Subject: Cap for solvent and waste bottles

Hello,

Our laboratories run liquid chromatographs and dispensers from glass bottles. Lines now hang in open necks, so vapour escapes, and they tangle whenever a bottle is changed. We need a multiport screw cap, 5,000 a year, that keeps vapour in and lets staff change the bottle without twisting the lines.

The bottles have a GPI 38-430 neck: cap thread 37.6 x 4.23 mm, right hand, one start. The neck measures 37.2 mm over its thread, 24 mm from rim to shoulder, and 25 mm or more in the bore. Its thread starts 1.5 to 7 mm below the rim, depending on the bottle.

Up to three lines go in at once. Each may be a 1/8 in (3.175 mm) fluoropolymer tube reaching down to any depth, or a male Luer slip to ISO 80369-7, pressed in with about 25 N. Pushing a tube in should take no more than 20 N. We also need a place for a vapour trap or air valve with a flat-ended 1/4-28 UNF stem. Staff tighten it to about 0.25 N m and swap it every month for years.

Closed by hand at 2 N m, with unused openings plugged, the cap should hold 1.38 bar of overpressure with tubes fitted, and half a bar of vacuum with Luers.

The solvents are acetonitrile, methanol, ethanol and water, and whatever they touch must add nothing to them. In use the cap may reach 50 °C. The cap is also autoclaved on the bottle, loosened, at 121 °C for 20 minutes, and must drain when rinsed.

The bottles stand close together under a low shelf, so please stay within 50 mm across and 32 mm high without the lines. Small bottles get top-heavy, so keep it under 35 g.

Regards,
Laboratory supplies

The designer's answer:

## What the bottle and the lines demand

The neck's thread starts 1.5 to 7 mm below the rim, so closing takes somewhere between one and a half and three turns. Lines fixed to a one-piece cap would wind up by that much at every bottle change. The part that holds the lines must stand still while another part turns.

Three loads matter:

- **Closing, 2 N m.** I assume friction of 0.2 on the thread at 18 mm radius and 0.1 where PTFE slips at about 15 mm. The clamp force is then 2000 / (0.7 + 3.6 + 1.5), or about 350 N.
- **Overpressure, 1.38 bar.** On a 30 mm seal it lifts with 0.138 x 707 mm² = 98 N.
- **The trap, 0.25 N m.** It pulls about 250 / (0.2 x 6.35) = 200 N on its thread.

## Still centre, turning collar

| Choice | Options | Decision |
|---|---|---|
| Body | One piece in PTFE; collar and insert | One piece twists the lines. The same 20 cm³ in PTFE also weighs 44 g, over the limit. Two pieces. |
| Joining them | Screwed ring above the collar; snap lip | The turning collar could unwind a ring, and it is one more piece. Snap lip. |
| Seal on the glass | Elastomer ring; flat flange; narrow bead | A ring adds a wetted material. A flat flange spreads 350 N over some 420 mm², only 0.8 MPa. Narrow bead. |
| Lines | Separate tube and Luer holes; one port for both | Separate holes leave at least three to plug in every setup. Shared port. |
| Trap thread | Cut in PTFE; steel coil in a larger thread | Monthly swaps wear soft PTFE. Coil. |

The insert has a 30 mm lip above the collar's top wall and a 34 mm flange below it. Its neck is 29.15 mm in a 29.4 mm hole, and 2.4 mm long through a 2 mm wall. That leaves 0.25 mm of clearance on the diameter and 0.4 mm along the axis, so the collar turns freely. On opening, the collar rises through this play, meets the lip and lifts the insert.

The lip overlaps the hole by 0.3 mm a side. A 15° cone under the hole opens it to 30.1 mm, so the lip enters freely and then spreads the wall. The hole stretches by about 1.5% and the PTFE gives the rest.

## Sealing on glass without a gasket

The bead is 30 mm across with a crest 0.3 mm wide, near the middle of the glass land. The crest's area is π x 30 x 0.3 = 28 mm², so 350 N presses it with 12 MPa. At 1.38 bar, (350 - 98) / 28 leaves about 9 MPa.

That is near PTFE's yield, which lets the crest flow into flaws in the glass. The bead is 0.8 mm high and widens at its root through 0.76 mm radii. The collar's 2 mm top wall bears on the flange just outside the bead and acts as the spring that keeps the load on.

The crest sits 21.2 mm above the skirt's end. With 24 mm from rim to shoulder, the skirt stops 2.8 mm clear, so the bead is the only stop. A 23 mm spigot reaches 8 mm below the crest and guides the cap into the bore.

## One port for a tube or a Luer

Each port starts as a Luer socket, 4.3 mm at the mouth with a 6% taper 8.3 mm deep. Below it a land of 3.03 mm squeezes the 3.175 mm tube by 0.145 mm. This seals the tube and holds it at any depth.

The land is only 1.8 mm long, because drag grows with length. I estimate 7 to 17 N, still to be tested. A land filling the 7.4 mm below the taper would drag about four times as much and break the 20 N limit. Pressure pushes the tube out with only 0.138 x 7.9 mm² = 1.1 N. A 30° funnel at each end of the land leads the tube in from above or below.

Taper, land and funnels need 13 mm of length. Standing wholly above the rim, with this skirt, they would bring the cap to 21.2 + 13 = 34.2 mm, over the 32 mm limit. So the ports run down through the spigot, and only 7.7 mm of the 15.7 mm insert stands above the rim.

## A thread that survives the trap

A bought 1/4-28 wire coil winds into a 7.53 mm thread. The 200 N spreads over a cylinder π x 7.53 x 5.1 = 121 mm², a mean shear of 1.7 MPa in the PTFE, and steel takes the wear.

The fitting seals on a flat floor 6.4 mm down. The coil ends about 0.5 mm above it, in a relief 1.1 mm high. The relief is longer than the 0.907 mm pitch, so the thread keeps its full depth to the end and pinches no turn of the coil. A 1.5 mm passage through the floor opens into a 3 mm outlet and joins the vent to the bottle.

## Materials and how each piece is made

| Piece | Material | Process | What it asks of the shape |
|---|---|---|---|
| Collar | PP | Injection moulded, unscrewing core | 0.75° draft outside, flutes that widen toward the top, thread running out into the ceiling, notches in the rim |
| Insert | PTFE | Turned from rod, then milled | Parallel ports, room for cutters, radii at the bead's roots |
| Thread coil | Stainless steel 304 | Bought, 1/4-28 x 1 D | Threaded hole 7.53 x 0.907 mm |

PP survives 121 °C, where polyethylene softens, and acetonitrile, which attacks polycarbonate. PTFE adds nothing to the solvents but cannot be injection moulded, so it is cut from rod.

The collar's ten notches engage teeth on the mould's stripper plate, which stop it turning while the core unscrews. Ten lobes with shallow flutes give the grip: 2 N m needs about 44 N on each side of 45.2 mm. Above the notched rim, the skirt is thinnest where a groove meets the band, at 2.15 mm.

The insert's vent is turned in off-centre jaws with a single-point tool, because a tap cannot cut a full thread so near the floor. The 3.35 mm gap between spigot and bead admits a 3.175 mm cutter.

## Putting it together

1. Deburr, wash and gauge the insert.
2. Wind the coil in until it lies 0.2 mm below the face, and break off its tang.
3. Stand the insert lip up with its spigot's end on a post no wider than the spigot, so that the bead touches nothing. The post must be more than 13.2 mm high, because the seated skirt ends that far below the spigot.
4. Press the collar down until the lip snaps through. I estimate 450 N, to be tested.
5. Check that the collar spins freely, and leak-test samples on a glass neck.

## Check against the brief

- **Across, 50 mm:** met, 45.5 mm at the band.
- **Height, 32 mm:** met, 28.9 mm with the flange against the ceiling, its highest position.
- **Mass, 35 g:** met, 11.9 cm³ x 0.9 + 8.2 cm³ x 2.2 + 0.4 g = 29 g.
- **Lines not twisted:** met while the collar runs free. Over about the last 40° of closing and the first 40° of opening, the clamped collar drags on the insert. Whether a fingertip can steady its smooth lip is to be tested; if not, the lip needs flats or notches to hold it by.
- **Neck fit:** met, with a 37.6 mm thread over the neck's 37.2 mm and a 23 mm spigot in a bore of at least 25 mm. Engagement runs from 2.8 turns down to 1.5 on necks whose thread starts 7 mm below the rim.
- **Three lines, tube or Luer:** met by size, with a 4.3 mm mouth and a socket over the standard's 7.5 mm depth.
- **Tube push, 20 N:** to be tested; estimated at 7 to 17 N.
- **1.38 bar and half a bar of vacuum:** to be tested. The sums leave 9 MPa on the bead at 1.38 bar before any creep, and vacuum presses it harder onto the glass. Under overpressure an unused port needs a closed stub of tube, since a Luer plug has no lock.
- **Trap port:** met for a stem longer than 6.4 mm, since a shorter one never reaches the floor, and for a body that clears the lines in the side ports, whose centres are 8.8 mm away. Years of monthly swaps are to be tested.
- **Solvents:** met with the cap closed and the trap seated, since within the cap they then touch only PTFE. With the port open, vapour reaches the steel coil.
- **50 °C and autoclave:** the materials suit; sealing at 50 °C and after a cycle is to be tested.
- **Draining:** the line ports run straight through and drain. The vent's flat floor empties only through its 1.5 mm passage and may hold a drop, so this is to be tested.
- **5,000 a year:** the processes suit it; not costed.

I accept two weak spots and leave one open. Both plastics creep, so a cap under pressure is retightened after its first day and after autoclaving. The brief doesn't provide for the first of these, so the load left on the bead has to be measured and the laboratories asked whether they will retighten. If too little is left and they won't, the top wall must become a softer spring. Slip Luers have no lock, so they are for vacuum and not for overpressure. The snap is made once and is not meant to come apart.

design.py (build123d, millimetres) builds the pieces and their assembly, and ends with product, the parts list, where each made piece names the folder of its shop programs. Its other words: bodies: what moves as one, the first standing still; joins: how the copies of a body hold; joints: a tree, each at 0 in the pose drawn; stops: copies that meet at the end of a range; order: each copy with the way it comes from, and how far; show: about six seconds of the product at work; yearly: how many are made in a year; spec: the ratings, loads, sizes and flows of such a product; lead: screwed in along its way.

FILE: design.py
"""Multiport solvent bottle cap, 38-430: a PP collar that turns freely round a PTFE insert with three Luer ports and a vent."""
from math import cos, radians, sin, tan

from build123d import *


# Collar; its origin is the middle of its open end
band_d, band_h = 45.5, 4
collar_h = 27
grip_d = 45.2  # over the lobes, where they leave the band
draft = 0.75
lobes, lobe_angle = 10, 11.5  # the angle that one lobe's round land spans
groove_r, groove_w = 21.3, 1.7  # floor of the groove at each flute's root
groove_depth, groove_fillet = 0.4, 0.5
top_radius = 0.3
top_wall = 2  # gives way to the lip as it snaps through, and is the spring that keeps the seal loaded
ceiling_z = collar_h - top_wall
ceiling_radius = 1.5
cap_thread_d, cap_pitch = 37.6, 4.23  # GPI 38-430 cap thread
mouth_d, mouth_h = 39, 8  # conical lead-in below the thread
hole_d = 29.4  # the lip overlaps it by 0.3 a side and stretches it by 1.5% on its way through
ramp_h, ramp_angle = 1.3, 15  # spreads the hole as the lip snaps through
notch_w, notch_l, notch_h, notch_draft = 1.5, 3, 1.5, 5  # in the rim; the mould holds the collar by them while its core unscrews

# Insert; its origin is the middle of its top face
lip_d, lip_h, lip_chamfer = 30, 1.5, 0.5
end_play = 0.4  # between lip and collar, so that the collar turns freely
neck_d = hole_d - 0.25
neck_h = top_wall + end_play
flange_d, flange_h = 34, 3
# The bead seals on the rim of the 38-430 neck: 2 N m beds its crest in with 350 N, or 12 MPa, and squeezes bead and top wall by 0.12
bead_d, bead_w, bead_h = 30, 0.3, 0.8
spigot_d, spigot_h, spigot_chamfer = 23, 8, 0.5  # enters the neck's bore of 25 or more
edge_break, root_radius = 0.3, 0.76
flange_z = -lip_h - neck_h
under_z = flange_z - flange_h
seal_z = under_z - bead_h
insert_h = spigot_h - seal_z
insert_z = ceiling_z - flange_z  # the flange bears on the ceiling, as it does on a bottle

# Ports: female Luer slip, ISO 80369-7, over a bore that squeezes 1/8 in tube
port_r, port_spread = 7.6, 99
port_places = [(port_r * sin(radians(a)), port_r * cos(radians(a))) for a in (-port_spread, 0, port_spread)]
luer_d = 4.3
luer_taper, luer_end_d = 0.06, 3.8
luer_depth = (luer_d - luer_end_d) / luer_taper
bore_d, bore_h = 3.03, 1.8  # reamed land that seals on the 3.175 tube, short enough to push through by hand
funnel_angle = 30  # included; a funnel at each end of the land leads the tube in
funnel_h = (luer_end_d - bore_d) / 2 / tan(radians(funnel_angle / 2))
socket_depth = insert_h - bore_h - 2 * funnel_h

# Vent: 1/4-28 UNF flat-bottom port, its thread formed by a wire coil in an STI threaded hole
vent_place = (0, -5.8)
vent_d, vent_pitch = 6.35, 25.4 / 28
sti_d, sti_drill_d = 7.53, 6.7  # 1/4-28 STI thread and its core hole
vent_sink_d = 7.6
vent_depth = 6.4  # the floor on which a fitting seals
relief_d, relief_h = 7.6, 1.1  # the thread runs out into it at full depth, so no turn of the coil is pinched
sti_depth = vent_depth - relief_h
passage_d, floor_h = 1.5, 3  # through the floor; smaller than a 1/16 or 1/8 in tube
outlet_d, point_angle = 3, 118  # drilled from below to meet the passage
outlet_z = -vent_depth - floor_h
point_h = (outlet_d - passage_d) / 2 / tan(radians(point_angle / 2))
coil_bore_d, coil_turns = 5.4, 5.25
coil_h = (coil_turns + 1) * vent_pitch
coil_sunk, coil_angle = 0.2, 70  # under the top face; where round the hole the wire ends


def make_collar():
    land_x, land_y = (grip_d / 2 * f(radians(180 / lobes - lobe_angle / 2)) for f in (cos, sin))
    half_flute = [(groove_r, groove_w / 2), (groove_r + groove_depth, groove_w / 2 + groove_depth), (land_x, land_y), (band_d, land_y)]
    with BuildSketch() as flute:
        Polygon(*[(x, -y) for x, y in half_flute], *half_flute[::-1], align=None)
        fillet(flute.vertices().group_by(Axis.X)[0], groove_fillet)
    with BuildPart() as collar:
        with BuildSketch():
            Circle(band_d / 2)
        extrude(amount=band_h, taper=draft)
        with BuildSketch(Plane.XY.offset(band_h)):
            Circle(grip_d / 2)
            with PolarLocations(0, lobes):
                add(flute.sketch, mode=Mode.SUBTRACT)
        extrude(amount=collar_h - band_h, taper=draft)
        fillet(collar.edges().group_by(Axis.Z)[-1], top_radius)
        with BuildSketch(), PolarLocations((band_d + mouth_d) / 4, lobes):
            RectangleRounded(notch_w, notch_l, notch_w / 4)
        extrude(amount=notch_h, taper=notch_draft, mode=Mode.SUBTRACT)
        with BuildSketch(Plane.XZ) as room:
            Polygon((0, 0), (mouth_d / 2, 0), (cap_thread_d / 2, mouth_h), (cap_thread_d / 2, ceiling_z),
                    (hole_d / 2 + ramp_h * tan(radians(ramp_angle)), ceiling_z), (hole_d / 2, ceiling_z + ramp_h),
                    (hole_d / 2, collar_h), (0, collar_h), align=None)
            fillet(room.vertices().sort_by_distance((cap_thread_d / 2, ceiling_z, 0))[0], ceiling_radius)
        revolve(axis=Axis.Z, mode=Mode.SUBTRACT)
    return collar.part


def make_insert():
    with BuildPart() as port:
        with BuildSketch(Plane.XZ):
            Polygon((0, 0), (0, -insert_h), (luer_end_d / 2, -insert_h), (bore_d / 2, funnel_h - insert_h), (bore_d / 2, -socket_depth - funnel_h),
                    (luer_end_d / 2, -socket_depth), (luer_end_d / 2, -luer_depth), (luer_d / 2, 0), align=None)
        revolve(axis=Axis.Z)
    with BuildPart() as vent:
        with BuildSketch(Plane.XZ):
            Polygon((0, 0), (0, -insert_h), (outlet_d / 2, -insert_h), (outlet_d / 2, outlet_z - point_h), (passage_d / 2, outlet_z),
                    (passage_d / 2, -vent_depth), (relief_d / 2, -vent_depth), (relief_d / 2, -sti_depth), (sti_d / 2, -sti_depth),
                    (sti_d / 2, (sti_d - vent_sink_d) / 2), (vent_sink_d / 2, 0), align=None)
        revolve(axis=Axis.Z)
    with BuildPart() as insert:
        with BuildSketch(Plane.XZ) as section:
            Polygon((0, 0), (0, -insert_h), (spigot_d / 2, -insert_h), (spigot_d / 2, under_z), (flange_d / 2, under_z), (flange_d / 2, flange_z),
                    (neck_d / 2, flange_z), (neck_d / 2, -lip_h), (lip_d / 2, -lip_h), (lip_d / 2, 0), align=None)
            with Locations((bead_d / 2, under_z)):
                Rectangle(bead_w, bead_h, align=(Align.CENTER, Align.MAX))
            for r, z, size in ((lip_d / 2, 0, lip_chamfer), (flange_d / 2, under_z, edge_break), (spigot_d / 2, -insert_h, spigot_chamfer)):
                chamfer(section.vertices().sort_by_distance((r, z, 0))[0], size)
            for d in (spigot_d, bead_d - bead_w, bead_d + bead_w):
                fillet(section.vertices().sort_by_distance((d / 2, under_z, 0))[0], root_radius)
        revolve(axis=Axis.Z)
        with Locations(*port_places):
            add(port.part, mode=Mode.SUBTRACT)
        with Locations(vent_place):
            add(vent.part, mode=Mode.SUBTRACT)
    return insert.part


def make_thread_coil():
    flank = [(coil_bore_d / 2, vent_pitch / 8), (vent_d / 2 + 0.1, 3 * vent_pitch / 8)]
    first_turn = Plane.XZ.shift_origin((0, 0, vent_pitch / 2))
    with BuildPart() as coil:
        with BuildSketch():
            Circle(sti_d / 2)
            Circle(vent_d / 2, mode=Mode.SUBTRACT)
        extrude(amount=coil_h)
        with BuildLine() as path:
            Helix(vent_pitch, coil_turns * vent_pitch, vent_d / 2, center=first_turn.origin)
        with BuildSketch(first_turn):
            Polygon(*[(r, -z) for r, z in flank], *flank[::-1], align=None)
        sweep(path=path.line, is_frenet=True)
    return coil.part


if __name__ == "__main__":
    assembly = Compound(children=[
        Location((0, 0, 0)) * make_collar(),  # Collar-1
        Location((0, 0, insert_z)) * make_insert(),  # Insert-1
        Location((*vent_place, insert_z - coil_sunk - coil_h), (0, 0, coil_angle)) * make_thread_coil(),  # Thread coil-1
    ])

cap_thread = {"male": False, "d": cap_thread_d, "pitch": cap_pitch, "from": [0, 0, mouth_h], "to": [0, 0, ceiling_z]}  # runs out in the ceiling, so that the core can unscrew
coil_span = {"pitch": vent_pitch, "from": [0, 0, coil_h], "to": [0, 0, 0]}
port_at, vent_at, grip_at = [*port_places[1], insert_z], [*vent_place, insert_z], [0, -grip_d / 2, collar_h / 2]
neck_lip = 4  # plain glass above the neck's thread, 1.5 to 7 on different bottles
closed = round(360 * (insert_z + seal_z - neck_lip - mouth_h) / cap_pitch)  # degrees from the threads' meeting to the seal
seated = round(360 * (vent_depth - coil_sunk - vent_pitch / 2) / vent_pitch)  # and from the coil's first turn to the floor
rated_bar = 1.38  # with pushed-through tubes; slip Luers are rated for vacuum only

product = {
    "name": "Multiport solvent bottle cap, 38-430",
    "yearly": 5000,
    "pieces": {
        "Collar": {"folder": "collar", "material": "PP", "finish": "#3466b2 plastic", "threads": [cap_thread]},
        "Insert": {"folder": "insert", "material": "PTFE", "finish": "white plastic",
                   "threads": [{"male": False, "d": sti_d, "pitch": vent_pitch, "from": [*vent_place, 0], "to": [*vent_place, -sti_depth]}]},
        "Thread coil": {"bought": "wire thread insert 1/4-28 UNF x 1 D", "material": "stainless steel 304", "finish": "stainless steel", "grams": 0.4,
                        "threads": [{"male": True, "d": sti_d, **coil_span}, {"male": False, "d": vent_d, **coil_span}]},
    },
    "bodies": {"insert": ["Insert-1", "Thread coil-1"], "collar": ["Collar-1"]},
    "joins": [["Collar-1", "Insert-1", "snap"]],  # the lip snaps through the hole and holds only along the axis, with the collar free to turn
    "joints": [{"name": "swivel", "type": "turn-slide", "on": "insert", "moves": "collar", "at": [0, 0, ceiling_z], "axis": [0, 0, 1],
                "range": {"slide": [0, end_play]}}],
    "stops": [{"joint": "swivel.slide", "at": at, "between": ["Collar-1", "Insert-1"]} for at in (0, end_play)],
    "order": [{"put": ["Insert-1"]},
              {"put": ["Thread coil-1"], "from": [0, 0, 1], "travel": 10, "lead": vent_pitch, "at": vent_at},
              {"put": ["Collar-1"], "from": [0, 0, 1], "travel": 35}],
    "show": [{"move": {"swivel.turn": 720, "swivel.slide": end_play}, "seconds": 3}, {"move": {"swivel.turn": 0, "swivel.slide": 0}, "seconds": 3}],
    "spec": {
        "size": [band_d, band_d, insert_z], "grams": 29,
        "mates": [["Collar-1", "38-430 cap"], ["Insert-1", "luer female"], ["Thread coil-1", "1/4-28 port"]],
        "wetted": ["Insert-1"], "meets": ["water", "ethanol", "methanol", "acetonitrile", "autoclave"], "bar": rated_bar,
        "range_c": [4, 121],  # 50 C in continuous use, 121 C only in the autoclave with the cap loose
        "flows": [{"of": of, "bar": rated_bar, "in": [*place, insert_z - 1], "out": [*place, insert_z - insert_h + 1], "bore": bore}
                  for of, place, bore in [*(("solvent", place, 3) for place in port_places), ("air", vent_place, passage_d)]],
        "loads": [{"on": "Insert-1", "newtons": 25, "way": [0, 0, -1], "at": port_at}],  # a Luer pressed in
        "acts": [
            {"act": "push tube through port", "mate": "1/8 in tube", "from": 0, "to": 30, "at": port_at, "hold": "Insert-1", "by": ["squeeze of the tube in its bore"],
             "curve": [[0, 0], [socket_depth + 1, 0], [socket_depth + funnel_h, 10], [insert_h - funnel_h, 14], [insert_h, 12], [30, 12]], "source": "worked"},
            {"act": "luer slip", "mate": "luer male", "from": 0, "to": 6, "at": port_at, "hold": "Insert-1", "by": ["wedging of the taper"],
             "curve": [[0, 0], [5.6, 0.5], [6, 25]], "source": "travel worked, force usual for a Luer slip"},
            {"act": "swivel collar", "joint": "swivel.turn", "from": 0, "to": 360, "grip": "Collar-1", "at": grip_at, "hold": "Insert-1", "by": [["Collar-1", "Insert-1"]],
             "curve": [[0, 0], [2, 0.4], [10, 0.3], [360, 0.3]], "source": "worked"},
            {"act": "screw cap", "mate": "38-430 neck", "from": 0, "to": closed, "grip": "Collar-1", "at": grip_at, "by": ["thread friction", "bead on the bottle's rim"],
             "curve": [[0, 10], [closed - 40, 30], [closed - 20, 700], [closed, 2000]], "source": "usual closing torque of a 38 mm cap"},
            {"act": "fitting nut", "mate": "1/4-28 fitting", "from": 0, "to": seated, "at": vent_at, "hold": "Insert-1", "by": ["thread friction", "the fitting's end on the port's floor"],
             "curve": [[0, 2], [seated - 90, 10], [seated, 250]], "source": "usual finger-tight torque"},
            {"act": "pull luer out", "mate": "luer male", "from": 6, "to": 0, "at": port_at, "hold": "Collar-1", "by": ["friction in the taper"],
             "curve": [[6, 0], [5.95, 15], [5.6, 0.5], [0, 0]], "source": "travel worked, force usual for a Luer slip"},
            {"act": "unscrew cap", "mate": "38-430 neck", "from": closed, "to": 0, "grip": "Collar-1", "at": grip_at, "by": ["thread friction", "bead on the bottle's rim"],
             "curve": [[closed, 0], [closed - 3, 1000], [closed - 20, 350], [closed - 40, 30], [0, 10]], "source": "half the closing torque, as usual"},
            {"act": "lift", "mate": "bench", "from": 0, "to": 50, "grip": "Collar-1", "at": grip_at, "by": ["weight"],
             "curve": [[0, 0.3], [50, 0.3]], "source": "worked"},
        ],
    },
}
